We need a six-axis electric Stewart platform to carry simulator cabins and test loads. The buyers are driving-simulator builders and vehicle test labs, and we expect to sell 30 a year. A cabin weighs up to 2,000 kg with its centre of mass up to 0.5 m above the deck. Its floor is 2.0 x 1.6 m, should be supported out to the edges, and bolts down with M16 screws. From mid-height, one axis at a time, we need 200 mm of surge and sway each way, 15 degrees of roll and pitch each way, and 20 degrees of yaw each way. Total heave is 300 mm, at 250 mm/s anywhere in the travel. Ride accelerations go up to 0.4 g.

It stands indoors on a concrete floor, held by M20 anchors that the site drills. The site fences it off. Parked, the machine has to fit a 2.7 m square bay, loose cables aside, with its deck no higher than 1.1 m. Keep it under 1,300 kg so that a forklift can place it. The supply is 400 V three-phase, with 33 kW of motors. Plan for 15,000 running hours. If the power fails, the cabin must stay where it is. If the motion controller goes wrong, the machine must stop before it hits itself.

We're an ordinary machine builder: turning, milling, grinding, sheet and plate work up to 1.5 m wide, welding, and our own fitting and wiring. Outside suppliers do castings, forgings, extrusions, mouldings, printed parts, heat treatment, coatings and circuit boards, and the usual catalogue houses deliver quickly.

**Design reasoning**

**1. What one leg must do**

The parked legs lean 39 degrees. With 2,000 kg of payload and about 305 kg of frame and head joints, each carries 2,305 x 9.81 / (6 x 0.773) = 4.9 kN. Off-centre poses load the legs unevenly. My estimate is 20 kN on the worst leg at 0.5 g, and I size for that, above the 0.4 g asked. All six legs are alike.

**2. A low deck needs the motor beside the cylinder**

A motor in line with the screw is simpler and needs no belt. But it would remove an 85 mm belt case and cover and add 384 mm of motor and fan. The leg grows from 1,001 to 1,300 mm and the parked deck rises to about 1,330 mm, over the 1,100 allowed. So the motor stands on a belt case, alongside the barrel. The axes are 148 mm apart, which leaves 3 mm between the 180 mm motor and the 110 mm barrel, or 1 mm with the belt at its slackest.

**3. Where the joints stand**

- The lower joints form three pairs, 1,020 mm out and 500 mm apart.
- The upper pairs are 560 mm out and 290 mm apart, turned 60 degrees.
- Moving the feet 300 mm further out would push the belt cases beyond the 2.7 m bay.
- A 300 mm stroke gives 362 mm of heave. At 15 degrees of pitch from mid-height, the longest leg uses 279 mm of it.

**4. Screw, belt and motor**

- **Force:** a 5.5 kW servo motor gives 35 N m. Through a 10 mm lead at 82% that is 2π x 0.82 x 35 / 0.01 = 18 kN rated, and 36 kN at the drive's peak.
- **Speed:** 1,500 rpm gives 250 mm/s along the leg. A 5 mm lead would double the force but halve the speed.
- **Screw:** 40 x 10, ground, 58 kN, with a nut rated for 2,500 rpm. A rolled screw limited to 1,250 rpm would heave at only 239 mm/s near the top.
- **Belt:** 8 mm pitch, 50 mm wide, 1:1 on 36-tooth pulleys. The motor shifts 2 mm each way to tension it.
- **Holding:** a ball screw runs back under load. 4.9 kN puts up to 7.8 N m on the motor, and the worst pose's estimated 14 kN puts 22 N m on it, so each motor has a spring-applied brake. Its order states no holding torque yet, and must ask for more than that.

**5. Thrust and the ends of the stroke**

Two 31306 taper bearings (47 kN) stand back to back on a 12 mm ledge in the bearing block. At 36 kN the ledge sees 36,000 / 1,429 mm² = 25 MPa. When the leg pushes, the thrust passes into the belt case and the foot fork. When it pulls, four M8 screws, threaded into the barrel's lower end, hold the block down. Above those threads the barrel only guides, except in an overrun at the top.

Two wear bands on the piston and a 60 mm bush at the front take side load. Two acetal keys stop the piston turning. Magnetic switches open just past the working stroke. Cellular buffers lie about 15 mm beyond it, to keep steel off steel if a switch fails. The lower one takes 340 J in 28 mm, enough for a centred load: 180 J from the turning parts + 20 J from the moving load + 4.9 kN x 28 mm = 337 J. At 14 kN it would be over 590 J, so the highest load at the stroke's lower end has to be worked out and the buffer sized for it.

**6. Joints that work at 39 degrees**

Common rod ends don't swing that far. I use a bought cross kit between two forks at each end of the leg. Two needle cups bear 76 kN static, 3.8 times the working load and 2.1 times the motor's peak. A pair of small taper bearings on top of the rod lets the leg twist. Their static margin at the 36 kN peak is thin, and is to be tested.

A leaning leg also pushes along a yoke's pins. I estimate 24 kN in an emergency stop: 24,000 x 58 / 2,592 = 537 MPa at the lug's root, leaving out its radius. That rules out plain C45, so the yokes are 42CrMo4 at 28 to 32 HRC, which yields at about 700 MPa. The leg forks don't see this thrust and are C45.

**7. Keeping the frame off the motors**

Some mixes of full strokes would tilt the frame into a motor, from about 62 degrees at a head joint. Software limits alone fail with the controller. So each head yoke holds a positive-opening switch that trips at 54 degrees, one degree past the controller's limit. It opens the drives' quick-stop inputs directly.

The quick stop needs room too. If the head yokes had 12 mm feet like the lower ones, the frame would meet a motor from about 60 degrees, and I estimate that a 2,000 kg cabin centred 0.6 m up would stop only 5 mm short of that. So the head yokes' feet are 32 mm thick. The cabin then stands 20 mm higher and swings some 3 mm further, which leaves 5 + 20 - 3 = 22 mm, or about 40% of the whole overrun.

**8. An open deck**

A 15 mm plate of 2,350 x 1,830 mm weighs 506 kg and would take the machine to about 1,400 kg. A welded frame of 70 x 70 x 5 tube with three 15 mm pads weighs about 275 kg. The pads take the head yokes below and M16 screws for the cabin above. The yokes' screws are countersunk flush with the deck.

Eight ribs run out from the cross tubes. Without the two beside the end pad, two corners of a centred cabin floor would overhang the nearest rib by about 0.4 m. These two pass over motors, but hang no lower than the other tubes. At the controller's limit, with a leg fully in, its motor's top corner lies 480 x cos 53° - 250 x sin 53° = 89 mm below the head joint. The tubes' undersides lie 35 mm above the joint, so 124 mm are left.

**9. A base that fits the shop**

The base is 20 mm plate, about 2,150 mm across, too wide to cut whole. Three equal segments of 1,381 x 1,166 mm are welded into a ring with 27 anchor holes. The open middle saves about 82 kg.

**10. Cables**

Each leg has a power cable, an encoder cable, a brake and fan cable and two switch leads. They end at two connector boxes on the base, with slack for the motion. The tilt switches are wired in series, and one spiral cord brings them down. The frame carries only 24 V. The drives, the controller and the stop circuit stand in a separate cabinet, which isn't part of this design.

**Making, at 30 machines a year**

- Base segments and pads: laser-cut S235, edges broken. Yoke holes are drilled after welding, so that distortion doesn't move them.
- Frame: sawn square tube, MAG-welded.
- Yokes, forks, belt cases, bearing blocks and front caps: milled. 180 of each cylinder part a year doesn't call for casting tools.
- Barrel: extruded 6063, because slots, keyways and screw ports run its full length; then honed.
- Rod: C45 tube, turned, ground and hard-chromed.
- Pistons, swivel parts and retainers: turned.
- Junction boxes: laser-cut and bent sheet.
- Bought: motors, screws, bearings, cross kits, belts, pulleys, seals, buffers, switches and connectors.

**Assembly and service**

1. Press the bearing cups into the block; add the upper cone, retainer and buffer.
2. Build piston, nut and rod on the screw. Press the screw into its bearings and set the preload.
3. Slide on the barrel, then fit belt case, guide sleeve and front cap.
4. Press both universal joints together on the bench. Screw the head joint and swivel into the rod.
5. Fit motor and belt, tension with the jack screw, close the cover.
6. Anchor the base, stand the legs on their forks and lean them on trestles.
7. Lower the frame and screw it on from above.
8. Wire up, test brakes and stop circuit, zero the encoders.

To change a belt, the frame is propped and the leg comes off its foot fork by four screws. That is slow, and is the price of mounting the fork under the belt case.

**Check against the brief**

- Payload 2,000 kg: met at rest; 4.9 kN a leg parked and centred, and an estimated 14 kN in the worst pose, against 18 kN rated.
- Cabin floor 2.0 x 1.6 m, supported to its edges: met. The frame is larger, 2.35 x 1.83 m, so a centred floor lies inside the edge tubes. Cross tubes and ribs reach all four edges, and the floor's corners overhang the nearest rib by 110 mm at most.
- M16 screws: met, with ten of the twelve holes; the end pad's outer two lie at the edge of such a floor.
- Surge and sway 200 mm: met; 250 available.
- Roll and pitch 15 degrees, yaw 20: met from mid-height. The legs stay between 34 and 279 mm of their 300 mm stroke, and the head joints within 52 degrees, against the controller's 53.
- Heave 300 mm: met, 362.
- Heave speed 250 mm/s: met over the middle 313 mm; beyond that the drives slow each leg for the last 20 mm of its stroke.
- 0.4 g: to be tested. The estimated 20 kN is above the continuous rating and below peak, so the motors' effective (rms) torque over a ride must be worked out first.
- Deck height 1.1 m: 969 mm as drawn, with 131 mm in hand; to be checked again once the screw brakes have their size.
- 2.7 m bay: met, about 2.18 x 2.40 m parked. In motion the frame sweeps beyond the bay, so the fence must stand further out.
- Under 1,300 kg: 1,175 estimated as drawn, to be weighed with the screw brakes and thicker lugs, which come on top.
- 400 V, 33 kW: met, 6 x 5.5 kW.
- M20 anchors: met, in 22 mm holes.
- 15,000 hours: to be tested. At 5 kN and 600 rpm the screw is good for (58/5)³ million turns, about 43,000 hours. That leaves out the nut's preload and the ride's peaks. Both have to go into the sum, and the bearings, joints, belts and guides need sums of their own.
- Cabin held on power failure: missed if a belt breaks. The motors' brakes are fitted, and to be tested, but they hold through the belts, so a broken belt would let its leg run back. Each screw must get a spring-applied brake of its own, and a sensor that closes it when the belt breaks, which the motor's encoder can't see. The brake's size and place have to be worked out; making room for it may lengthen the leg and raise the deck.
- Controller failure: missed while a runaway can bend a lug, and the weakest point. With a 2,000 kg cabin centred 0.6 m up, I estimate that the frame stops 22 mm short of a motor, which is to be tested. The worst off-centre runaway could set a yoke's lug slightly, so the head joints are inspected after every tilt-switch stop at speed. The lugs must be thickened until that runaway no longer bends them for good; its load has to be worked out first.

The model that follows has neither the screw brakes with their sensors nor the thicker lugs yet. I'm holding its release for both, and for the sums still open above, because people ride on them.

design.py (build123d, millimetres) builds the pieces and their assembly, and ends with product, the parts list, where each made piece names the folder of its shop programs. Its other words: bodies: what moves as one, the first standing still; joins: how the copies of a body hold; joints: a tree, each at 0 in the pose drawn; stops: copies that meet at the end of a range; loops: pins that close a linkage; couples: gears, screws, belts and cables; followers: pushed along until they touch; cables: drawn only; order: each copy with the way it comes from, and how far; show: about six seconds of the product at work; stands: false if it is held, hung or bolted down; mounted: what a wall, door or bench holds; carries: the load of its use; yearly: how many are made in a year; spec: the ratings, loads, sizes and flows of such a product; drives: what moves each axis; tools: tool points with their payload. Part 1 of 3:

FILE: design.py
"""Six-axis electric motion platform: a welded frame on six fold-back ball-screw cylinders."""

import math

from build123d import *


# ---------------------------------------------------------------- layout
BASE_T = 20
PIVOT_H = 70  # from a yoke's seat to its pins; the fork's tips swing 3 clear of the yoke's foot
HEAD_PIVOT_H = 90  # the head yokes have thicker feet, which keep the frame further off the motors
FOOT_REACH, FOOT_HALF = 1020, 250  # a pair of lower joints: from the middle, and to each side
HEAD_REACH, HEAD_HALF, HEAD_Z = 560, 145, 864  # a pair of upper joints, parked
STROKE, LEG_SPEED, MID_HEAVE = 300, 250, 185  # the frame stands so much higher at half the stroke
PAYLOAD = 2000  # kg
THIRDS = (0, 120, 240)

# ---------------------------------------------------------------- base
BASE_REACH, BASE_HALF, BASE_R = 1075, 300, 40  # a short edge: from the middle, half its length; corner radius
OPENING, OPENING_R = 320, 60  # from the middle to the opening's sides; their corner radius
SEAM = 290  # a seam, from the middle of a long side
SEAM_BEVEL = 5  # on both faces
EDGE_BREAK = 0.5  # on the open edges and holes of base, frame and case covers
ANCHOR_D = 22  # for M20 floor anchors
ANCHOR_ROW, ANCHOR_PITCH = 705, 250
CORNER_ANCHORS = [(140, -990), (220, -860)]

# ---------------------------------------------------------------- frame
FRAME_W, FRAME_L = 1830, 2350
FRAME_TURN, FRAME_SHIFT = 30, -75  # square to a plane of symmetry, and centred over the upper joints
TUBE, TUBE_WALL, TUBE_R = 70, 5, 8
VENT_D, VENT_AT = 6, 120  # vents for welding, on the underside
GRIP_W, GRIP_T, GRIP_BARB, GRIP_POINT = 12, 9, 0.4, 5  # a cord grip for the tilt switches' spiral cord snaps into one vent
PAD_L, PAD_W, PAD_T, PAD_R = 510, 460, 15, 12
LOAD_HOLES = (400, 350)  # M16 for the payload, in each pad
CROSS_Y = (PAD_L + TUBE) / 2
INNER_W = FRAME_W - 2 * TUBE
RIB_L = FRAME_L / 2 - 1.5 * TUBE - CROSS_Y
END_PAD_X = FRAME_SHIFT - INNER_W / 2 + PAD_W / 2
SIDE_PAD_X, SIDE_PAD_Y = (PAD_L + TUBE) / 2, CROSS_Y + (TUBE + PAD_W) / 2
RIB_X = (END_PAD_X + (PAD_W + TUBE) / 2, 0, PAD_L + TUBE)
CORNER_RIB_X = -800  # under the cabin floor's corners beside the end pad
PAD_Z = HEAD_Z + HEAD_PIVOT_H
TUBE_Z = PAD_Z + PAD_T - TUBE / 2

# ---------------------------------------------------------------- universal joints
LUG_R, LUG_GAP, LUG_SPAN, LUG_ROOT = 24, 64, 100, 11
TIP_RELIEF, TIP_RAMP = 6, 8  # a lug's tip is thinned on its inside, so that the cross can be swung in
FORK_EDGE = 5  # a bevel round each fork's gap lets it swing further
YOKE_T, YOKE_R, YOKE_BOLTS = 12, 6, 76
DOWEL_D, DOWEL_TIGHT_D, DOWEL_SLIP_D, DOWEL_SLOT, DOWEL_CLEAR_D = 8, 7.98, 8.02, 1, 8.5  # the pin and its holes
SWING, HEAD_ROLL = 30, 42  # a pivot can swing this far each way from where it stands at mid-stroke, and a head fork on its cross
CUP_D, CUP_SPAN, CUP_L, CUP_FLOOR, CUP_SEAL_D, CUP_SEAL_T = 30.2, 92, 19, 3.95, 27, 2.8  # cross kit 30.2 x 92
CUP_GRIP = 0.04  # a cup's interference in its lug
TRUNNION_D, TRUNNION_END, ARM_D, ARM_END, HUB_D, HUB_T, GREASE_WAY_D = 20, 42, 23, 24, 32, 24, 3  # its forged cross
RING_GROOVE_D, RING_GROOVE_W, RING_T = 31.4, 1.6, 1.5  # DIN 472, 30, heavy type: one ring takes a leaning leg's thrust along the pins
CROSS_TILT, CROSS_PIVOT, CROSS_WAY = 24, (-34, 0, -40), [(28, 0, 13), (0, 0, 40)]  # how the bare cross leaves a pair of lugs
FORK_IN, FORK_L = 40, 160  # foot fork: inside of its back, and its length
FORK_BOLT_X, FORK_BOLT_Y = 69, 13
HEAD_FORK_IN, HEAD_FORK_BACK = 50, 74
TILT_TRIP = 54  # a head fork that leans so far from square to the frame opens its tilt switch
TILT_W, TILT_L, TILT_T, TILT_NOSE, TILT_SCREWS = 30, 50, 16, 21, [(-10, 40), (10, 40)]  # the switch, between the head yoke's lugs
PLUNGER_D, ROLLER_D, PLUNGER_OPENS, PLUNGER_TRAVEL, TILT_LEAD_D, TILT_GLAND_X, TILT_GLAND_L = 10, 12, 1.8, 8, 5, 7, 8

# ---------------------------------------------------------------- belt case; z runs up the leg from its lower pins, x toward the motor
COVER_Z, CASE_Z, DECK_Z, CASE_TOP = 52, 62, 122, 137
CASE_IN, CASE_OUT, CASE_W, CASE_CORNER, CASE_R = -80, 241, 176, 24, 6
CENTRES = 148  # screw to motor
TENSION = 2  # the motor shifts this far each way
ROOM_IN, ROOM_STEP, ROOM_OUT, ROOM_W, ROOM_WIDE, ROOM_R = -54, 56, 231, 114, 164, 11
POST_IN, POST_OUT, POST_W, POST_R = 54, 84, 72, 6  # stands inside the belt and carries the fork
COVER_SCREWS = [(x, side * y) for x, y in ((-66, 48), (38, 74), (233, 81)) for side in (-1, 1)]
NUT_PLATE_T, NUT_PLATE_EDGE, NUT_PLATE_GAP, NUT_PLATE_BACK = 12, 10, 118, 53
JACK_Z = DECK_Z - NUT_PLATE_T / 2
P_CLIP_X, P_CLIP_Z, P_CLIP_THREAD = 45, 105, 11  # holds the thin cables on the case's side
P_CLIP_D, P_CLIP_W, P_CLIP_BAND, P_CLIP_LEGS, P_CLIP_SCREW, P_CLIP_END = 15, 12, 1.4, 3, 15.5, 21.5

# ---------------------------------------------------------------- belt drive, HTD 8M
BELT_PITCH, BELT_W, BELT_TEETH, BELT_BACK, BELT_LAND = 8, 50, 73, 1.55, 0.69
BELT_TOOTH = [(0.96, 3.17), (1.77, 2.61), (2.37, 1.56), (2.9, 0)]  # half a tooth: along the belt, below the land
PULLEY_TEETH, PULLEY_FACE, PULLEY_FLANGE_D, PULLEY_FLANGE_T, PULLEY_HUB_D = 36, 54, 98, 1.5, 50
PULLEY_R = PULLEY_TEETH * BELT_PITCH / (2 * math.pi)
GROOVE_DEEP, GROOVE_W = 3.5, 6.2
BELT_Z = (CASE_Z + DECK_Z) / 2
SHAFT_END = 72  # both shafts end here
PULLEY_SPACER_T = 6  # on the motor shaft's shoulder; keeps the hub off the motor's face
END_WASHER_D, END_WASHER_T, END_WASHER_Z = 44, 6, 65.5
KEY_L, KEY_Z = 40, 100  # DIN 6885 A
SCREW_KEY, MOTOR_KEY = (8, 7, 4, 3.3), (10, 8, 5, 3.3)  # width, height, depth in the shaft, depth in the hub

# ---------------------------------------------------------------- barrel and its ends
BARREL_W, BARREL_R, BARREL_Z, BARREL_TOP = 110, 10, 182, 840
BARREL_BORE, RAW_BORE, KEYWAY_W, KEYWAY_TO = 96, 95.4, 12.4, 51.5  # the bore is honed to H8 from its extruded size
TIE = 89  # four M8 on this square, in the corners of the extrusion
TIE_THREAD = 34
SLOT_X, SLOT_MOUTH, SLOT_W, SLOT_LIP, SLOT_DEEP = 14, 4.4, 6.4, 1, 5.6  # T-slots for cylinder switches
LINE_X, LINE_W = 39, 2.4  # fine grooves along each face
PORT_Z = 505  # grease port on one side, breather on the other; the nut's nipple passes it at 220 of the stroke
PORT_D, PORT_PITCH, PLUG_THREAD, BREATHER_THREAD, PLUG_COLLAR_D, PLUG_RING_T = 8, 1, 8, 6, 12, 1.5  # M8 x 1, DIN 908
PILOT_D = 95.9  # of bearing block and guide sleeve in the barrel
CAP_T, CAP_EDGE, CAP_BORE = 25, 2, 66
CAP_GAP = 0.1  # over the barrel, so that the cap clamps the guide sleeve
WIPER_D, WIPER_T = 75, 7
SLEEVE_Z, SLEEVE_D, SLEEVE_PILOT, SLEEVE_FLANGE_D, SLEEVE_FLANGE_T = 774, 94, 25, 104, 5
BUSH_SEAT_D, BUSH_D, BUSH_L = 68, 68.04, 60  # PTFE-lined bush, which runs dry
# Rotor, pulleys and screw hold 180 J at full speed. A limit switch stops a leg within the over-travel; should it fail,
# the cellular buffer takes that and the load's fall, 340 J in 28 mm at 29 kN, and no steel meets steel.
BUFFER_T, BUFFER_SUNK, BUFFER_PLAY, LOW_BUFFER, TOP_BUFFER = 40, 3, 0.2, (88, 48), (90, CAP_BORE)  # outside and bore
STOP_RING_T = 12  # meets the lower buffer, with the nut's screws sunk in it
M8_HEAD_D, M8_HEAD_SUNK = 14, 8.5

# ---------------------------------------------------------------- screw bearings
THRUST = dict(bore=30, od=72, t=20.75, b=19, cup=14, r=1.5, roller=9.5, n=14, angle=28.81, lean=24.4, apex=-47.05, s=61.5)  # 31306
SWIVEL = dict(bore=25, od=47, t=15, b=15, cup=11.5, r=0.6, roller=5.2, n=19, angle=16, lean=14, apex=-65.2, s=74.45)  # 32005
SPIGOT_D, SPIGOT_H, SPIGOT_PLAY = 90, 6, 0.06
LOW_CONE_Z, LEDGE_T, LEDGE_BORE = 150, 12, 58  # the cups stand back to back on a ledge of the block
LOW_CUP_Z = LOW_CONE_Z + THRUST["t"]
TOP_CUP_Z = LOW_CUP_Z + LEDGE_T
SHOULDER_Z = TOP_CUP_Z + THRUST["t"]
SEAL_D, SEAL_SHAFT_D, SEAL_T, SEAL_Z = 80, 40, 7, 139.5
BLOCK_TOP = 206
RETAINER_D, RETAINER_T, RETAINER_NOSE, RETAINER_GRIP = 94, 8, 6, 0.05  # closes the bearings' room and holds the lower buffer
LOCK_NUT_D, LOCK_NUT_T = 45, 10
FIT, TIGHT, SEAT_GRIP = 0.04, 0.015, 0.02  # play of a ring that is pushed in; a journal (m5) over its bearing's bore; a seat (N6) under its cup

# ---------------------------------------------------------------- ground ball screw 40 x 10 with a preloaded DIN 69051 nut
SCREW_D, LEAD, SCREW_L, JOURNAL_Z, JOURNAL_THREAD, DRIVE_D, TIP_L = 40, 10, 530, 125, 14, 25, 21
NUT_D, NUT_L, NUT_FLANGE_D, NUT_FLANGE_T, NUT_FLATS, NUT_BOLTS = 63, 83, 93, 14, 70, 78
NUT_ANGLES = (15, 45, 135, 165, 195, 225, 315, 345)
CLIP_GROOVE_D, CLIP_T = 28.6, 1.5  # DIN 471, 30
GUIDE_D, GUIDE_T, GUIDE_BORE, GUIDE_VENTS, GUIDE_VENT_D = 49.5, 15.9, 30.1, 41, 4

# ---------------------------------------------------------------- piston and rod
PISTON_D, PISTON_L, PISTON_NUT_ROOM, PISTON_BORE = 95, 130, 80, 44
BAND_T, BAND_W, BANDS = 2.5, 15, (8, 107)
BAND_PLAY, BAND_GAP = 0.25, 3  # in the bore, and between the tape's ends: room for the PTFE to grow as it warms
BAND_D = BARREL_BORE - BAND_PLAY
BAND_SEAT_D = BAND_D - 2 * BAND_T
SLIDER_W, SLIDER_L, SLIDER_IN, SLIDER_OUT = 12, 50, 42, 51  # keys that keep the nut from turning
SLIDER_GRIP = 0.08  # holds a key until the barrel shuts it in
MAGNET_D, MAGNET_T, MAGNET_IN, MAGNET_SEAT_D = 16, 4, 42, 16.1
PISTON_VENT_D, PISTON_VENT_Z = 5, 88
ROD_D, ROD_BORE, ROD_L = 63, 50, 522
ROD_GROUND_D = 62.9  # before its chrome
ROD_THREAD_D, ROD_THREAD_L, ROD_IN_PISTON = 60, 37, 35  # M60 x 2
FINE, RELIEF_W = 2, 4  # pitch of the rod's threads, and their reliefs

# ---------------------------------------------------------------- swivel on top of the rod; z from the rod's end
COLLAR_D, COLLAR_T, COLLAR_HOLE_D, COLLAR_HOLE_DEEP = 76, 16, 6, 6
STEM_D, STEM_L, ROD_SOCKET = 56, 32, 38  # M56 x 2
WEB_LOW, WEB_TOP, WEB_BORE = -14, -8, 41  # between the two bearings
SPINDLE_D, SPINDLE_TOP, SPINDLE_END, STUD_D, STUD_L, STUD_PITCH = 35, 18, -41, 20, 23, 1.5
TAIL_D, TAIL_L, TAIL_FLATS = 22, 10, 17  # a spanner holds the spindle here while its nut and the fork are drawn tight
SPINDLE_NUT_D, SPINDLE_NUT_T = 38, 10
SPINDLE_SEAT = WEB_TOP + SWIVEL["t"]
SPINDLE_NUT_Z = WEB_LOW - SWIVEL["t"]

# ---------------------------------------------------------------- servo motor, 180 frame; z from its flange
MOTOR_W, MOTOR_CORNER, MOTOR_L, MOTOR_FLANGE_T, MOTOR_NOTCH_Z, MOTOR_NOTCH = 180, 12, 370, 18, 90, 58
MOTOR_PILOT_D, MOTOR_PILOT_H, MOTOR_SHAFT_D = 114.3, 3.5, 35
MOTOR_BOLT = 200 / 2 / math.sqrt(2)  # four holes on a 200 circle
MOTOR_RIBS = (-50, 0, 50)
STATOR_D, AIR_GAP_D, STACK = 150, 92, (50, 195)
MOTOR_BEARINGS, MOTOR_BEARING_D, MOTOR_BEARING_T, MOTOR_JOURNAL_D = (2, 226), 80, 18, 40  # 6208
BRAKE_Z, ENCODER_Z, PLENUM_Z = 246, 288, 322
EAR_Y, EAR_Z, EAR_OUT = 70, 128, 58
COWL_T, FAN_D, FAN_SCREWS, FAN_LEAD, FAN_LEAD_D = 14, 128, 83, (66, 68), 5
TERMINAL_W, TERMINAL_L, TERMINAL_H, TERMINAL_Z, TERMINAL_WALL, TERMINAL_R = 124, 178, 50, 172, 6, 8
LID_T, GASKET_T, GASKET_FREE, LID_SCREW_IN = 3, 1, 1.2, 8
STUD_PITCH_Y, STUD_ROWS = 24, (-22, 2)
GLAND_Y, GLAND_UP, GLAND_L = -14, 26, 32
EARTH_AT, EARTH_UP, EARTH_TURN, CORE_D = (-47, -36), 18, -55, 3.5
PLUGS = [(68, 300), (26, 340)]  # encoder; brake and fan
PLUG_OUT, PLUG_L = 16, 34
LABEL_W, LABEL_H, LABEL_X, LABEL_Z = 36, 16, 22, 28  # a bright tag on the side, near the flange
LEAD_PITCH, LEAD_Y = 30, 65  # the windings' leads come up through the terminal box's floor
LIDS_OPEN = {1: 128, 2: 90, 6: 215}
SWITCH_L, SWITCH_OVER = 30, 9  # a switch sits so far beyond the working stroke, and is slid until it opens 1 past it

# ---------------------------------------------------------------- junction boxes on the base
BOX_X, BOX_Y = 375, 590
BOX_W, BOX_L, BOX_H, BOX_T, BOX_BEND, BOX_FOOT, BOX_PLAY = 166, 200, 90, 2, 2, 20, 0.5
HOOD_W = BOX_W + 2 * (BOX_T + BOX_PLAY)
TRAY_SCREWS = [(-60, -70), (60, 70)]
HOOD_SCREWS = [(x * (HOOD_W / 2 + 12), y * 60) for x in (-1, 1) for y in (-1, 1)]
WINDOW_W, WINDOW_H, WINDOW_Z, WINDOW_SCREWS, FLANGE_W, FLANGE_H = 112, 36, 54, (130, 32), 147, 50  # cut-out of a size 24 B housing
ENTRY_PITCH = 36
ENTRIES = {"power": (-8, 8, 12), "encoder": (9, 8, 7), "brake": (-9, -9, 7), "low": (3, -9, 3), "high": (11, -9, 3)}  # x, z, diameter
TILT_ENTRY = (-18, 0, TILT_LEAD_D)  # used in the right box only
BOARD_W, BOARD_L, BOARD_T, BOARD_Z, BOARD_HOLES = 156, 64, 2, 10, (146, 54)
LEG_TERMINAL_PITCH, TERMINAL_ROW, POLE_PITCH, LAMP_ROW = 44, 24, 5.08, 12
SIGHT_L, SIGHT_W, GLASS_LAP, GLASS_T = 130, 14, 10, 3  # over the board's lamps
EARTH_STUD, EARTH_STUD_D, EARTH_STUD_L, LOCK_WASHER_T, EYE_T, EYE_L, EARTH_NUT_T = (-60, 70), 5, 12, 0.6, 0.8, 18, 4.7
BOX_WASHER_T, CLINCH_D = 0.7, 5.4

# Metric threads: pitch, clearance hole
PITCH = {3: 0.5, 4: 0.7, 5: 0.8, 6: 1, 8: 1.25, 10: 1.5, 12: 1.75, 16: 2}
CLEAR = {3: 3.4, 4: 4.5, 5: 5.5, 6: 6.6, 8: 9, 10: 11, 12: 13.5}
SUNK_HEAD = 2.24  # ISO 10642 heads, times the thread
LEAD_IN = 0.5

# ---------------------------------------------------------------- what follows from the sizes
UP = Vector(0, 0, 1)
FEET = [Vector(side * FOOT_HALF, -FOOT_REACH, BASE_T + PIVOT_H).rotate(Axis.Z, a) for a in THIRDS for side in (-1, 1)]
HEADS = [Vector(-side * HEAD_HALF, -HEAD_REACH, HEAD_Z).rotate(Axis.Z, a + side * 60) for a in THIRDS for side in (-1, 1)]
LEG_L = (HEADS[0] - FEET[0]).length
ROD_TOP = LEG_L - HEAD_FORK_BACK - SPINDLE_TOP
PISTON_Z = ROD_TOP - ROD_L + ROD_IN_PISTON - PISTON_L
SWITCHES = [(SLOT_X, PISTON_Z + PISTON_L / 2 - SWITCH_OVER), (-SLOT_X, PISTON_Z + PISTON_L / 2 + STROKE + SWITCH_OVER)]
CAP_Z = BARREL_TOP + CAP_GAP
LOW_BUFFER_Z = BLOCK_TOP + RETAINER_T - BUFFER_SUNK
PULLEY_SPACER_Z = CASE_TOP - MOTOR_PILOT_H - PULLEY_SPACER_T
STOP_RING_Z = PISTON_Z - NUT_FLANGE_T - STOP_RING_T
TOP_BUFFER_Z = SLEEVE_Z + BUFFER_SUNK - BUFFER_T
TRAVEL = (LOW_BUFFER_Z + BUFFER_T - STOP_RING_Z, TOP_BUFFER_Z - PISTON_Z - PISTON_L)  # the stroke and 15 of over-travel at each end
FRAME = Rot(0, 0, FRAME_TURN)
END_PAD = FRAME * Pos(END_PAD_X, 0, PAD_Z) * Rot(0, 0, 90)
SIDE_PADS = [FRAME * Pos(SIDE_PAD_X, side * SIDE_PAD_Y, PAD_Z) for side in (1, -1)]
FOOT_YOKES = [Pos(foot) * Rot(0, 0, THIRDS[k // 2]) for k, foot in enumerate(FEET)]
HEAD_YOKES = [Plane(head, x_dir=UP.cross(head - foot), z_dir=-UP).location for foot, head in zip(FEET, HEADS)]
BOXES = [Pos(side * BOX_X, BOX_Y, BASE_T) for side in (-1, 1)]

LOW = (Align.CENTER, Align.CENTER, Align.MIN)
HIGH = (Align.CENTER, Align.CENTER, Align.MAX)
CUT = Mode.SUBTRACT
FLIP = Rot(180, 0, 0)


def square(width, length=None):
    """The four corners of a centred rectangle."""
    return [(x * width / 2, y * (length or width) / 2) for x, y in ((-1, -1), (1, -1), (1, 1), (-1, 1))]


def circle(d, angles):
    return [(d / 2 * math.cos(math.radians(a)), d / 2 * math.sin(math.radians(a))) for a in angles]


def flat(place, points):
    """Where the points (x, y) of a placed piece lie, seen from above."""
    return [tuple((place * Pos(*p)).position)[:2] for p in points]


def tap_drill(size):
    return round(size - PITCH[size] + 0.001, 1)


def drill_depth(size, thread):
    return thread + 3 * PITCH[size]


YOKE_DOWELS = [(0, side * YOKE_BOLTS / 2) for side in (-1, 1)]
INNER_BOLTS, OUTER_BOLTS = [[(x, side * FORK_BOLT_Y) for side in (-1, 1)] for x in (-FORK_BOLT_X, FORK_BOLT_X)]  # from above into the fork; from below into the case
FORK_DOWELS = [(side * FORK_BOLT_X, 0) for side in (-1, 1)]
MOTOR_BOLTS = [(CENTRES + x, y) for x, y in square(2 * MOTOR_BOLT)]
FORK_THREAD, FORK_DOWEL_DEEP, COVER_THREAD, NUT_THREAD, JACK_THREAD = 26, 12, 13, 20, 16

# One third of the base lies under the front pair; its seams cross the long sides at 30 and 150 degrees below +x.
LONG_SIDE = BASE_REACH / 2 + BASE_HALF * math.sqrt(3) / 2
SEGMENT = [*flat(Rot(0, 0, -60), [(-SEAM, -OPENING), (-SEAM, -LONG_SIDE)]), (-BASE_HALF, -BASE_REACH), (BASE_HALF, -BASE_REACH), *flat(Rot(0, 0, 60), [(-SEAM, -LONG_SIDE), (-SEAM, -OPENING)]), (0, -2 * OPENING)]
ANCHORS = [(side * x, y) for x, y in CORNER_ANCHORS for side in (-1, 1)]
ANCHORS += [flat(Rot(0, 0, -60 if k * ANCHOR_PITCH > -SEAM else 60), [(k * ANCHOR_PITCH, -ANCHOR_ROW)])[0] for k in range(-2, 3)]
BASE_BOLTS = [p for yoke in FOOT_YOKES[:2] for p in flat(yoke, square(YOKE_BOLTS))]
BASE_DOWELS = [p for yoke in FOOT_YOKES[:2] for p in flat(yoke, YOKE_DOWELS)]


def pad_holes(pad, points):
    """The points of the two yokes under that pad, in the pad's coordinates."""
    yokes = sorted(HEAD_YOKES, key=lambda yoke: (yoke.position - pad.position).length)[:2]
    return [(round(x, 2), round(y, 2)) for yoke in yokes for x, y in flat(pad.inverse() * yoke, points)]


# ================================================================ features
def disc(d, z0, z1, mode=Mode.ADD):
    with Locations((0, 0, z0)):
        Cylinder(d / 2, z1 - z0, align=LOW, mode=mode)


def bore(d, z0, z1):
    disc(d, z0, z1, CUT)


def drilled(d, depth):
    """A blind hole down from each location, ending in the drill's point."""
    bore(d, -depth, 0)
    with Locations((0, 0, -depth)):
        Cone(0, d / 2, d / 2 / math.tan(math.radians(59)), align=HIGH, mode=CUT)


def tapped(size, thread):
    drilled(tap_drill(size), drill_depth(size, thread))
    bore(size, -thread, 0)


def countersunk(size, depth):
    bore(CLEAR[size], -depth, 0)
    Cone(0, SUNK_HEAD * size / 2, SUNK_HEAD * size / 2, align=HIGH, mode=CUT)


def broken_mouth(d):
    Cone(d / 2, d / 2 + EDGE_BREAK, EDGE_BREAK, align=HIGH, mode=CUT)


def rims(part, *circles):
    """The round edges (d, z) about the z axis."""
    found = part.edges().filter_by(GeomType.CIRCLE)
    return [e for e in found for d, z in circles if abs(e.radius - d / 2) < 1e-3 and (e.arc_center - Vector(0, 0, z)).length < 1e-3]


def rounded(corners):
    """A sketch through (x, y) or (x, y, corner radius), anticlockwise."""
    with BuildSketch() as sketch:
        Polygon(*[c[:2] for c in corners], align=None)
        for x, y, r in (c for c in corners if len(c) > 2):
            fillet(sketch.vertices().sort_by_distance((x, y, 0))[0], r)
    return sketch.sketch


def ring(d, hole, height, edge=0):
    with BuildPart() as part:
        disc(d, 0, height)
        bore(hole, 0, height)
        if edge:
            chamfer(part.edges().filter_by(GeomType.CIRCLE), edge)
    return part.part


# ================================================================ base and frame
SEGMENT_OUTLINE = [(*p, r) if r else p for p, r in zip(SEGMENT, (0, 0, BASE_R, BASE_R, 0, 0, OPENING_R))]
BOX_HOLES = [flat(Rot(0, 0, -120 if x > SEAM else 120), [(x, y)])[0] for box in BOXES for x, y in flat(box, TRAY_SCREWS + HOOD_SCREWS)]
SEAMS = [(SEGMENT[0], SEGMENT[1]), (SEGMENT[4], SEGMENT[5])]


def face_edges(plate):
    """The edges of a plate's underside and top."""
    levels = plate.edges().group_by(Axis.Z)
    return levels[0] + levels[-1]


def seam_edges(plate):
    return [face_edges(plate).sort_by_distance((Vector(*a, z) + Vector(*b, z)) / 2)[0] for a, b in SEAMS for z in (0, BASE_T)]


def make_base_segment():
    # The base is welded from three equal plates, since the laser's table is 1500 wide
    with BuildPart() as plate:
        extrude(rounded(SEGMENT_OUTLINE), BASE_T)
        chamfer(seam_edges(plate), SEAM_BEVEL)
        chamfer(face_edges(plate) - ShapeList(seam_edges(plate)), EDGE_BREAK)
        for d, points in ((ANCHOR_D, ANCHORS), (12, BASE_BOLTS), (DOWEL_TIGHT_D, BASE_DOWELS), (6, BOX_HOLES)):
            with Locations(*points):
                bore(d, 0, BASE_T)
        for d, points in ((ANCHOR_D, ANCHORS), (6, BOX_HOLES)):
            with Locations(*[(x, y, BASE_T) for x, y in points]):
                broken_mouth(d)
    return plate.part


def tube(length, mitred=False):
    with BuildPart() as part:
        with BuildSketch(Plane.YZ):
            RectangleRounded(TUBE, TUBE, TUBE_R)
            RectangleRounded(TUBE - 2 * TUBE_WALL, TUBE - 2 * TUBE_WALL, TUBE_R - TUBE_WALL, mode=CUT)
        extrude(amount=length / 2, both=True)
        if mitred:
            with BuildSketch():
                Trapezoid(length, TUBE, 45)
            extrude(amount=TUBE, both=True, mode=Mode.INTERSECT)
        with Locations((length / 2 - VENT_AT, 0)):
            bore(VENT_D, -TUBE / 2, 0)
            with Locations(Pos(0, 0, -TUBE / 2) * FLIP):
                broken_mouth(VENT_D)
    return part.part


def make_long_edge_tube():
    return tube(FRAME_L, mitred=True)


def make_short_edge_tube():
    return tube(FRAME_W, mitred=True)


def make_cross_tube():
    return tube(INNER_W)


def make_rib_tube():
    return tube(RIB_L)


def make_pad_tube():
    return tube(PAD_L)


PAD_OUTLINE = [(x, y, PAD_R) for x, y in square(PAD_L, PAD_W)]


def pad(place):
    with BuildPart() as part:
        extrude(rounded(PAD_OUTLINE), PAD_T)
        chamfer(face_edges(part), EDGE_BREAK)
        for d, points in ((DOWEL_TIGHT_D, pad_holes(place, YOKE_DOWELS)), (16, square(*LOAD_HOLES))):
            with Locations(*points):
                bore(d, 0, PAD_T)
                with Locations(Pos(0, 0, PAD_T), FLIP):
                    broken_mouth(d)
        with Locations(*[(x, y, PAD_T) for x, y in pad_holes(place, square(YOKE_BOLTS))]):  # the yokes' screws go in from above, flush with the deck
            countersunk(12, PAD_T)
    return part.part


def make_end_pad():
    return pad(END_PAD)


def make_side_pad():
    return pad(SIDE_PADS[0])


def make_mirrored_side_pad():
    return pad(SIDE_PADS[1])


# ================================================================ universal joints, each about its centre
CUP_SEAT_D = CUP_D - CUP_GRIP
LUG_SIDES = [Rot(0, 90, 0), Rot(0, -90, 0)]  # z toward +x and -x


def lug_gap(floor):
    """The room between two lugs, in x and z, from its floor to beyond their tips."""
    way, half = -math.copysign(1, floor), LUG_GAP / 2
    side = [(half, floor, LUG_ROOT), (half, 0), (half + TIP_RELIEF, way * TIP_RAMP, LUG_ROOT), (half + TIP_RELIEF, way * (LUG_R + 2 * LUG_ROOT))]
    return (side + [(-x, *rest) for x, *rest in side[::-1]])[:: 1 if floor < 0 else -1]


def fork_side(back, length, inside):
    """A fork seen along y, in x and z, before its gap is cut and its lugs are rounded."""
    if length == LUG_SPAN:
        half = [(LUG_SPAN / 2, -LUG_R), (LUG_SPAN / 2, back, LUG_ROOT)]
    else:
        half = [(LUG_SPAN / 2, -LUG_R), (LUG_SPAN / 2, inside, LUG_ROOT), (length / 2, inside), (length / 2, back)]
    return half + [(-x, *rest) for x, *rest in half[::-1]]


def finish_lugs(part, floor, edge=0):
    """Cuts the gap, rounds the tips and bores both bearing seats in line, each with its circlip's groove."""
    extrude(Plane.XZ * rounded(lug_gap(floor)), LUG_R, both=True, mode=CUT)
    if edge:
        flanks = [e for e in part.edges() if abs(abs(e.center().Y) - LUG_R) < 1e-3]
        chamfer([e for e in flanks if abs(e.center().X) < LUG_GAP / 2 + TIP_RELIEF + 1 and e.center().Z < floor + 1], edge)
    with BuildSketch(Plane.YZ) as tips:
        Rectangle(4 * LUG_R, 2 * LUG_R, align=(Align.CENTER, Align.MIN if floor < 0 else Align.MAX))
        Circle(LUG_R, mode=CUT)
    extrude(tips.sketch, LUG_SPAN, both=True, mode=CUT)
    with Locations(*LUG_SIDES):
        bore(CUP_SEAT_D, 0, LUG_SPAN / 2)
        bore(RING_GROOVE_D, CUP_SPAN / 2, CUP_SPAN / 2 + RING_GROOVE_W)
        with Locations((0, 0, LUG_SPAN / 2)):
            Cone(CUP_SEAT_D / 2, CUP_SEAT_D / 2 + LEAD_IN, LEAD_IN, align=HIGH, mode=CUT)


def yoke(height, *holes):
    """height: from its seat to its pins; holes: (diameter, points) for the screws in its foot."""
    floor = YOKE_T - PIVOT_H
    with BuildPart() as part:
        with BuildSketch(Plane.XY.offset(-height)):
            RectangleRounded(LUG_SPAN, LUG_SPAN, YOKE_R)
        extrude(amount=height + floor)
        with Locations((0, 0, -height)):
            Box(LUG_SPAN, 2 * LUG_R, height + LUG_R, align=LOW)
        finish_lugs(part, floor)
        for d, points in (*holes, (DOWEL_SLIP_D, YOKE_DOWELS[:1])):
            with Locations(*points):
                bore(d, -height, floor)
        with BuildSketch(Plane.XY.offset(-height)), Locations(YOKE_DOWELS[1]):  # the second dowel only clocks the yoke
            SlotCenterToCenter(DOWEL_SLOT, DOWEL_SLIP_D, rotation=90)
        extrude(amount=YOKE_T, mode=CUT)
    return part.part


def make_yoke():
    return yoke(PIVOT_H, (CLEAR[12], square(YOKE_BOLTS)))


def make_head_yoke():
    tall = yoke(HEAD_PIVOT_H, (12, square(YOKE_BOLTS)))
    with BuildPart() as part:
        add(tall)
        with Locations(*[(x, y, TILT_Z) for x, y in TILT_SCREWS]):
            tapped(4, 10)
    return part.part


def make_foot_fork():
    with BuildPart() as fork:
        extrude(Plane.XZ * rounded(fork_side(COVER_Z, FORK_L, FORK_IN)), LUG_R, both=True)
        finish_lugs(fork, FORK_IN, FORK_EDGE)
        for d, points in ((10, INNER_BOLTS), (CLEAR[10], OUTER_BOLTS), (DOWEL_SLIP_D, FORK_DOWELS)):
            with Locations(*points):
                bore(d, FORK_IN, COVER_Z)
    return fork.part


SET_SCREW_Z = (HEAD_FORK_IN + HEAD_FORK_BACK) / 2


def make_head_fork():
    with BuildPart() as fork:
        extrude(Plane.XZ * rounded(fork_side(HEAD_FORK_BACK, LUG_SPAN, HEAD_FORK_IN)), LUG_R, both=True)
        finish_lugs(fork, HEAD_FORK_IN, FORK_EDGE)
        bore(STUD_D, HEAD_FORK_IN, HEAD_FORK_BACK)
        with Locations(Location((0, 0, SET_SCREW_Z), (-90, 0, 0))):
            bore(6, 0, LUG_R)
    return fork.part


def octagon(width, corner):
    half = width / 2
    return [p for a in (0, 90, 180, 270) for p in flat(Rot(0, 0, a), [(half, corner - half), (half, half - corner)])]


def make_cross():
    with BuildPart() as cross:
        disc(HUB_D, -HUB_T / 2, HUB_T / 2)
        chamfer(cross.edges().filter_by(GeomType.CIRCLE), (HUB_D - ARM_D) / 3)
        with Locations(*[Rot(0, 0, a) * LUG_SIDES[0] for a in (0, 90, 180, 270)]):
            disc(ARM_D, ARM_D / 2 + 0.5, ARM_END)
            disc(TRUNNION_D, ARM_END, TRUNNION_END - 1)
            with Locations((0, 0, TRUNNION_END)):
                Cone(TRUNNION_D / 2, TRUNNION_D / 2 - 1, 1, align=HIGH)
        with Locations(*LUG_SIDES, Rot(90, 0, 0), Rot(-90, 0, 0)):  # grease ways from the nipple's cup to the other three
            bore(GREASE_WAY_D, 0, TRUNNION_END)
    return cross.part


def make_needle_cup():
    # The solid cup, its full row of needles and its lip seal are one piece; its floor is on z = 0
    with BuildPart() as cup:
        disc(CUP_D, -CUP_L, 0)
        chamfer(rims(cup, (CUP_D, -CUP_L)), LEAD_IN)
        disc(CUP_SEAL_D, -CUP_L - CUP_SEAL_T, -CUP_L)
        bore(TRUNNION_D + FIT, -CUP_L - CUP_SEAL_T, -CUP_FLOOR)
    return cup.part


def make_greasing_cup():
    """With a nipple to DIN 71412."""
    plain = make_needle_cup()
    with BuildPart() as cup:
        add(plain)
        with BuildSketch():
            RegularPolygon(3.5, 6, major_radius=False)
        extrude(amount=3)
        with BuildSketch(Plane.XZ):
            Polygon((0, 3), (3, 3), (2.45, 4.4), (2.45, 5.8), (3.25, 6.8), (3.25, 7.9), (1.6, 10.5), (0, 10.5), align=None)
        revolve(axis=Axis.Z)
        bore(2, -CUP_FLOOR, 9)
    return cup.part


def make_cup_circlip():
    outer = RING_GROOVE_D / 2
    with BuildPart() as clip:
        with BuildSketch():
            Circle(outer)
            with Locations((0, -0.6)):
                Circle(outer - 2.4, mode=CUT)
            with Locations(*circle(2 * outer - 5.6, (-112, -68))):
                Circle(2.2)
                Circle(1, mode=CUT)
            Rectangle(5.5, 2 * outer, align=(Align.CENTER, Align.MAX), mode=CUT)
        extrude(amount=RING_T)
    return clip.part


# The tilt switch lies on the head yoke's foot; the round tip of the fork's upper lug presses its roller, however the fork is rolled.
TILT_Z = YOKE_T - PIVOT_H
TILT_AXIS_Z = TILT_Z + TILT_T / 2
ROLLER_Y = (LUG_R + ROLLER_D / 2 + TILT_AXIS_Z * math.cos(math.radians(TILT_TRIP))) / math.sin(math.radians(TILT_TRIP)) - PLUNGER_OPENS
PLUNGER_END = TILT_NOSE + 10
TILT_AXIS = Location((0, 0, TILT_AXIS_Z), (-90, 0, 0))  # z runs along the switch, from its roller to its glands


def make_tilt_switch():
    with BuildPart() as switch:
        with BuildSketch(Plane.XY.offset(TILT_Z)), Locations((0, TILT_NOSE + TILT_L / 2)):
            RectangleRounded(TILT_W, TILT_L, 2)
        extrude(amount=TILT_T)
        with Locations(TILT_AXIS):
            bore(PLUNGER_D + 0.1, TILT_NOSE, PLUNGER_END + PLUNGER_TRAVEL)
            with Locations((-TILT_GLAND_X, 0), (TILT_GLAND_X, 0)):
                disc(2 * TILT_LEAD_D, TILT_NOSE + TILT_L, TILT_NOSE + TILT_L + TILT_GLAND_L)
        with Locations(*TILT_SCREWS):
            bore(CLEAR[4], TILT_Z, TILT_Z + TILT_T)
    return switch.part


def make_tilt_plunger():
    with BuildPart() as plunger:
        with Locations(TILT_AXIS):
            disc(PLUNGER_D, ROLLER_Y, PLUNGER_END)
        with Locations(Pos(0, ROLLER_Y, TILT_AXIS_Z) * LUG_SIDES[0]):
            Cylinder(ROLLER_D / 2, PLUNGER_D / 2)
    return plunger.part


# ================================================================ belt case
def mirrored(half):
    """An outline from its half on the -y side."""
    return half + [(x, -y, *r) for x, y, *r in half[::-1]]


CASE_OUTLINE = mirrored([(CASE_IN, CASE_CORNER - CASE_W / 2, CASE_R), (CASE_IN + CASE_CORNER, -CASE_W / 2, CASE_R), (CASE_OUT, -CASE_W / 2, CASE_R)])
ROOM_OUTLINE = mirrored([(ROOM_IN, -ROOM_W / 2, ROOM_R), (ROOM_STEP, -ROOM_W / 2, ROOM_R), (ROOM_STEP, -ROOM_WIDE / 2, ROOM_R), (ROOM_OUT, -ROOM_WIDE / 2, ROOM_R)])
POST_OUTLINE = mirrored([(POST_IN, -POST_W / 2, POST_R), (POST_OUT, -POST_W / 2, POST_R)])
MOTOR_SEAT_D = MOTOR_PILOT_D + 0.1
CASE_EDGE = 1.5
BELT_PORT = Location((CENTRES / 2, -CASE_W / 2, BELT_Z), (90, 0, 0))  # a gauge tries the belt's tension through it
P_CLIP = Plane((P_CLIP_X, CASE_W / 2, P_CLIP_Z), x_dir=(-1, 0, 0), z_dir=(0, 1, 0)).location


def make_belt_case():
    with BuildPart() as case:
        extrude(Plane.XY.offset(CASE_Z) * rounded(CASE_OUTLINE), CASE_TOP - CASE_Z)
        chamfer(case.edges().group_by(Axis.Z)[-1], CASE_EDGE)
        extrude(Plane.XY.offset(CASE_Z) * rounded(ROOM_OUTLINE), DECK_Z - CASE_Z, mode=CUT)
        extrude(Plane.XY.offset(CASE_Z) * rounded(POST_OUTLINE), DECK_Z - CASE_Z)
        bore(SPIGOT_D, DECK_Z, CASE_TOP)
        chamfer(rims(case, (SPIGOT_D, CASE_TOP)), LEAD_IN)
        with BuildSketch(Plane.XY.offset(DECK_Z)):  # the motor shifts in its seat and slots to tension the belt
            with Locations((CENTRES, 0)):
                SlotCenterToCenter(2 * TENSION, MOTOR_SEAT_D)
            with Locations(*MOTOR_BOLTS):
                SlotCenterToCenter(2 * TENSION, CLEAR[12])
        extrude(amount=CASE_TOP - DECK_Z, mode=CUT)
        with Locations(*square(TIE)):
            bore(CLEAR[8], DECK_Z, CASE_TOP)
            bore(M8_HEAD_D, DECK_Z, DECK_Z + M8_HEAD_SUNK)
        with Locations(*INNER_BOLTS):
            bore(CLEAR[10], CASE_Z, CASE_TOP)
        with Locations(*[Pos(x, y, CASE_Z) * FLIP for x, y in OUTER_BOLTS]):
            tapped(10, FORK_THREAD)
        with Locations(*[Pos(x, y, CASE_Z) * FLIP for x, y in COVER_SCREWS]):
            tapped(5, COVER_THREAD)
        with Locations(*[Pos(x, y, CASE_Z) * FLIP for x, y in FORK_DOWELS]):
            drilled(DOWEL_TIGHT_D, FORK_DOWEL_DEEP)
        with Locations(Location((CASE_OUT, 0, JACK_Z), (0, 90, 0))):
            countersunk(6, CASE_OUT - ROOM_OUT)
        with Locations(BELT_PORT):
            bore(PORT_D, (ROOM_WIDE - CASE_W) / 2, 0)
        with Locations(P_CLIP * Pos(P_CLIP_SCREW, 0)):
            tapped(5, P_CLIP_THREAD)
    return case.part


def make_case_cover():
    # To change the belt, the frame is propped and the leg lifted off its foot fork (four screws); then this cover comes off.
    with BuildPart() as cover:
        extrude(Plane.XY.offset(COVER_Z) * rounded(CASE_OUTLINE), CASE_Z - COVER_Z)
        chamfer(cover.edges().group_by(Axis.Z)[0], EDGE_BREAK)
        for d, points in ((CLEAR[10], INNER_BOLTS + OUTER_BOLTS), (DOWEL_CLEAR_D, FORK_DOWELS)):
            with Locations(*points):
                bore(d, COVER_Z, CASE_Z)
        with Locations(*[Pos(x, y, COVER_Z) * FLIP for x, y in COVER_SCREWS]):
            countersunk(5, CASE_Z - COVER_Z)
    return cover.part


NUT_PLATE_HALF = MOTOR_BOLT + NUT_PLATE_EDGE
NUT_PLATE_OUTLINE = mirrored([(NUT_PLATE_BACK, -NUT_PLATE_GAP / 2, 20), (-NUT_PLATE_HALF, -NUT_PLATE_GAP / 2, 6), (-NUT_PLATE_HALF, -NUT_PLATE_HALF, NUT_PLATE_EDGE), (NUT_PLATE_HALF, -NUT_PLATE_HALF, NUT_PLATE_EDGE)])


def make_motor_plate():
    # Lies under the deck, takes the motor's screws, and is drawn outward by the jack screw
    with BuildPart() as plate:
        extrude(rounded(NUT_PLATE_OUTLINE), NUT_PLATE_T)
        with Locations(*square(2 * MOTOR_BOLT)):
            bore(12, 0, NUT_PLATE_T)
        with Locations(Location((NUT_PLATE_HALF, 0, NUT_PLATE_T / 2), (0, 90, 0))):
            tapped(6, JACK_THREAD)
    return plate.part


def make_cable_clip():
    with BuildPart() as clip:
        with BuildSketch(Plane.XZ):
            Rectangle(P_CLIP_END, P_CLIP_LEGS, align=Align.MIN)
            with Locations((0, P_CLIP_D / 2 + P_CLIP_BAND)):
                Circle(P_CLIP_D / 2 + P_CLIP_BAND)
                Circle(P_CLIP_D / 2, mode=CUT)
        extrude(amount=P_CLIP_W / 2, both=True)
        with Locations((P_CLIP_SCREW, 0)):
            bore(5.3, 0, P_CLIP_LEGS)
    return clip.part


def make_cord_grip():
    with BuildPart() as grip:
        Box(GRIP_W, GRIP_W, GRIP_T, align=HIGH)
        fillet(grip.edges().filter_by(Axis.Z), 2)
        disc(VENT_D - 0.2, 0, TUBE_WALL)
        with Locations((0, 0, TUBE_WALL)):
            Cone(VENT_D / 2 + GRIP_BARB, VENT_D / 2 - 1, GRIP_POINT, align=LOW)
        with Locations((0, 0, 1)):
            Box(VENT_D + 2, 1.6, TUBE_WALL + GRIP_POINT, align=LOW, mode=CUT)
        with Locations(Pos(0, 0, -GRIP_T / 2) * Rot(90, 0, 0)):
            bore(TILT_LEAD_D, -GRIP_W / 2, GRIP_W / 2)
    return grip.part


def make_end_washer():
    with BuildPart() as washer:
        disc(END_WASHER_D, -END_WASHER_T, 0)
        chamfer(rims(washer, (END_WASHER_D, 0)), LEAD_IN)
        countersunk(8, END_WASHER_T)
    return washer.part


def pulley(shaft, key, hub_top, phase, flanged):
    low, high = BELT_Z - PULLEY_FACE / 2, BELT_Z + PULLEY_FACE / 2
    tips = PULLEY_R - BELT_LAND
    with BuildPart() as part:
        with BuildSketch(Plane.XY.offset(low)):
            Circle(tips)
            with PolarLocations(tips - GROOVE_DEEP + GROOVE_W / 2, PULLEY_TEETH, phase):
                Circle(GROOVE_W / 2, mode=CUT)
        extrude(amount=PULLEY_FACE)
        if flanged:
            disc(PULLEY_FLANGE_D, low - PULLEY_FLANGE_T, low)
            disc(PULLEY_FLANGE_D, high, high + PULLEY_FLANGE_T)
        disc(PULLEY_HUB_D, high, hub_top)
        bore(shaft, CASE_Z, hub_top)
        bore(END_WASHER_D + 2, CASE_Z, END_WASHER_Z + END_WASHER_T)
        Box(shaft / 2 + key[3], key[0], hub_top, align=(Align.MIN, Align.CENTER, Align.MIN), mode=CUT)
    return part.part


def make_screw_pulley():
    return pulley(DRIVE_D, SCREW_KEY, JOURNAL_Z, 180 / PULLEY_TEETH, flanged=False)


def make_motor_pulley():
    return pulley(MOTOR_SHAFT_D, MOTOR_KEY, PULLEY_SPACER_Z, 0, flanged=True)


def make_pulley_spacer():
    return ring(MOTOR_JOURNAL_D, MOTOR_SHAFT_D + 0.1, PULLEY_SPACER_T, LEAD_IN)


def on_belt(s, h):
    """The point s along the pitch line, clockwise from the top of the screw's pulley, and h outside it."""
    half = CENTRES + math.pi * PULLEY_R
    if s >= half:
        x, y = on_belt(s - half, h)
        return CENTRES - x, -y
    if s < CENTRES:
        return s, PULLEY_R + h
    turn = (s - CENTRES) / PULLEY_R
    return CENTRES + (PULLEY_R + h) * math.sin(turn), (PULLEY_R + h) * math.cos(turn)


def make_belt():
    tooth = [(-u, h) for u, h in BELT_TOOTH[::-1]] + BELT_TOOTH
    with BuildPart() as belt:
        with BuildSketch():
            with Locations((CENTRES / 2, 0)):
                SlotCenterToCenter(CENTRES, 2 * (PULLEY_R + BELT_BACK))
            Polygon(*[on_belt((k + 0.5) * BELT_PITCH + u, -BELT_LAND - h) for k in range(BELT_TEETH) for u, h in tooth][::-1], align=None, mode=CUT)
        extrude(amount=BELT_W / 2, both=True)
    return belt.part


def key_at(shaft, key, z=KEY_Z):
    """The floor of the keyway on a shaft's +x side."""
    return Plane((shaft / 2 - key[2], 0, z), x_dir=(0, 0, 1), z_dir=(1, 0, 0))


def parallel_key(width, height, length):
    with BuildPart() as key:
        with BuildSketch():
            SlotOverall(length, width)
        extrude(amount=height)
    return key.part


def make_screw_key():
    return parallel_key(*SCREW_KEY[:2], KEY_L)


def make_motor_key():
    return parallel_key(*MOTOR_KEY[:2], KEY_L)


def drive_end(shaft, key, end):
    """Keyway and M8 centre hole in a shaft that ends at that z."""
    with BuildSketch(key_at(shaft, key, KEY_Z - SHAFT_END + end)) as way:
        SlotOverall(KEY_L, key[0] - 2 * TIGHT)  # P9
    extrude(way.sketch, key[1], mode=CUT)
    bore(8, end, end + 20)


# ================================================================ screw and its bearings
BARREL_OUTLINE = [(x, y, BARREL_R) for x, y in square(BARREL_W)]
THRUST_SEAT_D, SWIVEL_SEAT_D = THRUST["od"] - SEAT_GRIP, SWIVEL["od"] - SEAT_GRIP
BLOCK_FOOT = CASE_TOP - SPIGOT_H


def make_bearing_block():
    with BuildPart() as block:
        extrude(Plane.XY.offset(CASE_TOP) * rounded(BARREL_OUTLINE), BARREL_Z - CASE_TOP)
        disc(SPIGOT_D - SPIGOT_PLAY, BLOCK_FOOT, CASE_TOP)
        disc(PILOT_D, BARREL_Z, BLOCK_TOP)
        bore(THRUST_SEAT_D, TOP_CUP_Z, BLOCK_TOP)
        for d, ceiling in ((SEAL_D, SEAL_Z + SEAL_T), (THRUST_SEAT_D, LOW_CUP_Z), (LEDGE_BORE, TOP_CUP_Z)):
            bore(d, BLOCK_FOOT, ceiling)
        chamfer(rims(block, (THRUST_SEAT_D, BLOCK_TOP), (PILOT_D, BLOCK_TOP), (SPIGOT_D - SPIGOT_PLAY, BLOCK_FOOT), (SEAL_D, BLOCK_FOOT), (THRUST_SEAT_D, SEAL_Z + SEAL_T)), LEAD_IN)
        with Locations(*square(TIE)):
            bore(CLEAR[8], CASE_TOP, BARREL_Z)
    return block.part

def make_seal_sleeve():
    return ring(SEAL_SHAFT_D, THRUST["bore"] + FIT, LOW_CONE_Z - CASE_TOP, LEAD_IN)


NOSE_D, NOSE_BORE = THRUST_SEAT_D + RETAINER_GRIP, THRUST["od"] - 6


def make_retainer():
    with BuildPart() as retainer:
        disc(RETAINER_D, 0, RETAINER_T)
        disc(NOSE_D, -RETAINER_NOSE, 0)
        bore(NOSE_BORE, -RETAINER_NOSE, 0)
        bore(LOW_BUFFER[1], 0, RETAINER_T)
        bore(LOW_BUFFER[0] + BUFFER_PLAY, RETAINER_T - BUFFER_SUNK, RETAINER_T)
        chamfer(rims(retainer, (RETAINER_D, RETAINER_T), (NOSE_D, -RETAINER_NOSE)), LEAD_IN)
    return retainer.part


def make_stop_ring():
    with BuildPart() as stop:
        add(ring(PISTON_D, PISTON_BORE, STOP_RING_T, LEAD_IN))
        with Locations(*circle(NUT_BOLTS, NUT_ANGLES)):
            bore(CLEAR[8], 0, STOP_RING_T)
            bore(M8_HEAD_D, 0, M8_HEAD_SUNK)
    return stop.part


def taper_cup(size):
    """The outer ring of a taper roller bearing, its back on z = 0."""
    slope = math.tan(math.radians(size["angle"]))
    with BuildPart() as cup:
        disc(size["od"], 0, size["cup"])
        chamfer(rims(cup, (size["od"], 0)), size["r"] / 2)
        Cone(0.04 - size["apex"] * slope, 0.04 + (size["cup"] - size["apex"]) * slope, size["cup"], align=LOW, mode=CUT)
    return cup.part


def taper_cone(size):
    """Its inner ring with the rollers, its back on z = t."""
    half = math.radians(size["angle"] - size["lean"])
    slope = math.tan(math.radians(size["lean"]) - half)
    t, b, roller, long = size["t"], size["b"], size["roller"], 0.68 * size["b"]
    low, high = t - 0.87 * b, t - 0.19 * b
    r_low, r_high = [(z - size["apex"]) * slope + 0.2 for z in (low, high)]
    with BuildPart() as cone:
        with BuildSketch(Plane.XZ):
            Polygon((size["bore"] / 2, t - b), (r_low, t - b), (r_low, low), (r_high, high), (r_high + 0.35 * roller, high), (r_high + 0.35 * roller, t), (size["bore"] / 2 + size["r"] / 2, t), (size["bore"] / 2, t - size["r"] / 2), align=None)
        revolve(axis=Axis.Z)
        with Locations(*[Rot(0, 0, 360 * (k + 0.5) / size["n"]) * Pos(0, 0, size["apex"]) * Rot(0, size["lean"], 0) * Pos(0, 0, size["s"]) for k in range(size["n"])]):
            Cone((size["s"] - long / 2) * math.tan(half), (size["s"] + long / 2) * math.tan(half), long)
    return cone.part


def make_thrust_cup():
    return taper_cup(THRUST)


def make_thrust_cone():
    return taper_cone(THRUST)


def make_swivel_cup():
    return taper_cup(SWIVEL)


def make_swivel_cone():
    return taper_cone(SWIVEL)


def lip_seal(shaft, outside, width):
    # Drawn as fitted; as sold, its lip is smaller than the shaft and its case larger than the seat
    r, h = shaft / 2, (outside - shaft) / 2
    shell = [(0.93, 0), (1, 0.1), (1, 0.9), (0.93, 1), (0.76, 1), (0.72, 0.28)]
    lip = [(0.3, 0.28), (0.36, 0.88), (0.23, 0.95), (0, 0.72), (0.2, 0.28), (0.22, 0)]
    with BuildPart() as seal:
        with BuildSketch(Plane.XZ):
            Polygon(*[(r + a * h, b * width) for a, b in shell], *[(r + a * width, b * width) for a, b in lip], align=None)
        revolve(axis=Axis.Z)
    return seal.part


def make_screw_seal():
    return lip_seal(SEAL_SHAFT_D, SEAL_D, SEAL_T)


def make_swivel_seal():
    return lip_seal(SPINDLE_D, SWIVEL["od"], SEAL_T)


def make_wiper():
    return lip_seal(ROD_GROUND_D, WIPER_D, WIPER_T)


def slotted_nut(thread, outside, height):
    with BuildPart() as nut:
        disc(outside, -height, 0)
        chamfer(rims(nut, (outside, 0)), 2)
        bore(thread, -height, 0)
        with PolarLocations(outside / 2, 4):
            Box(4, 5, height, align=HIGH, mode=CUT)
    return nut.part


def make_screw_lock_nut():
    return slotted_nut(THRUST["bore"], LOCK_NUT_D, LOCK_NUT_T)


def make_spindle_lock_nut():
    return slotted_nut(SWIVEL["bore"], SPINDLE_NUT_D, SPINDLE_NUT_T)


SCREW_TOP = SHOULDER_Z + SCREW_L
CLIP_Z = SCREW_TOP + GUIDE_T + 0.1


def make_ball_screw():
    with BuildPart() as screw:
        disc(SCREW_D, SHOULDER_Z, SCREW_TOP)
        disc(THRUST["bore"], JOURNAL_Z, SCREW_TOP + TIP_L)
        disc(THRUST["bore"] + TIGHT, LOW_CONE_Z, SHOULDER_Z)
        disc(DRIVE_D, SHAFT_END, JOURNAL_Z)
        chamfer(rims(screw, (DRIVE_D, SHAFT_END), (THRUST["bore"], JOURNAL_Z), (THRUST["bore"], SCREW_TOP + TIP_L), (SCREW_D, SHOULDER_Z), (SCREW_D, SCREW_TOP)), LEAD_IN)
        bore(SCREW_D, CLIP_Z, CLIP_Z + CLIP_T + 0.1)
        disc(CLIP_GROOVE_D, CLIP_Z, CLIP_Z + CLIP_T + 0.1)
        drive_end(DRIVE_D, SCREW_KEY, SHAFT_END)
    return screw.part


def make_ball_nut():
    with BuildPart() as nut:
        disc(NUT_FLANGE_D, -NUT_FLANGE_T, 0)
        Box(NUT_FLANGE_D, NUT_FLATS, NUT_FLANGE_T, align=HIGH, mode=Mode.INTERSECT)
        disc(NUT_D - FIT, 0, NUT_L - NUT_FLANGE_T)
        chamfer(rims(nut, (NUT_D - FIT, NUT_L - NUT_FLANGE_T)), 0.8)
        bore(SCREW_D, -NUT_FLANGE_T, NUT_L)
        with Locations(*circle(NUT_BOLTS, NUT_ANGLES)):
            bore(CLEAR[8], -NUT_FLANGE_T, 0)
        with Locations(Location((0, -NUT_FLATS / 2, -NUT_FLANGE_T / 2), (90, 0, 0))):
            bore(6, -8, 0)
            bore(2, -NUT_FLATS / 2, 0)
    return nut.part


def make_grease_nipple():
    with BuildPart() as nipple:
        with BuildSketch():
            RegularPolygon(3.5, 6, major_radius=False)
        extrude(amount=3)
        disc(6, -6, 0)
        bore(2, -6, 3)
        with Locations((0, 0, 3)):
            Cone(1, 2.5, 1.5, align=HIGH, mode=CUT)
    return nipple.part


def make_tip_guide():
    with BuildPart() as guide:
        add(ring(GUIDE_D, GUIDE_BORE, GUIDE_T, LEAD_IN))
        with PolarLocations(GUIDE_VENTS / 2, 4):
            bore(GUIDE_VENT_D, 0, GUIDE_T)
    return guide.part


def make_circlip():
    inner = CLIP_GROOVE_D / 2
    with BuildPart() as clip:
        with BuildSketch():
            with Locations((0, 0.7)):
                Circle(inner + 2.8)
            with Locations((-4.1, -inner - 1.8), (4.1, -inner - 1.8)):
                Circle(2.6)
                Circle(1, mode=CUT)
            Circle(inner, mode=CUT)
            Rectangle(4.2, 2 * inner, align=(Align.CENTER, Align.MAX), mode=CUT)
        extrude(amount=CLIP_T)
    return clip.part


def make_lower_buffer():
    return ring(*LOW_BUFFER, BUFFER_T)


def make_upper_buffer():
    return ring(*TOP_BUFFER, BUFFER_T)


# ================================================================ piston, rod and swivel
PISTON_SEAT = PISTON_L - ROD_IN_PISTON
SLIDER_SEATS = [Plane((side * SLIDER_IN, 0, PISTON_L / 2), x_dir=(0, 0, 1), z_dir=(side, 0, 0)) for side in (1, -1)]
MAGNET_SEAT = Location((0, MAGNET_IN, PISTON_L / 2), (-90, 0, 0))
INNER_RELIEF, OUTER_RELIEF = 0.5, 3  # a thread's relief, over or under its major diameter
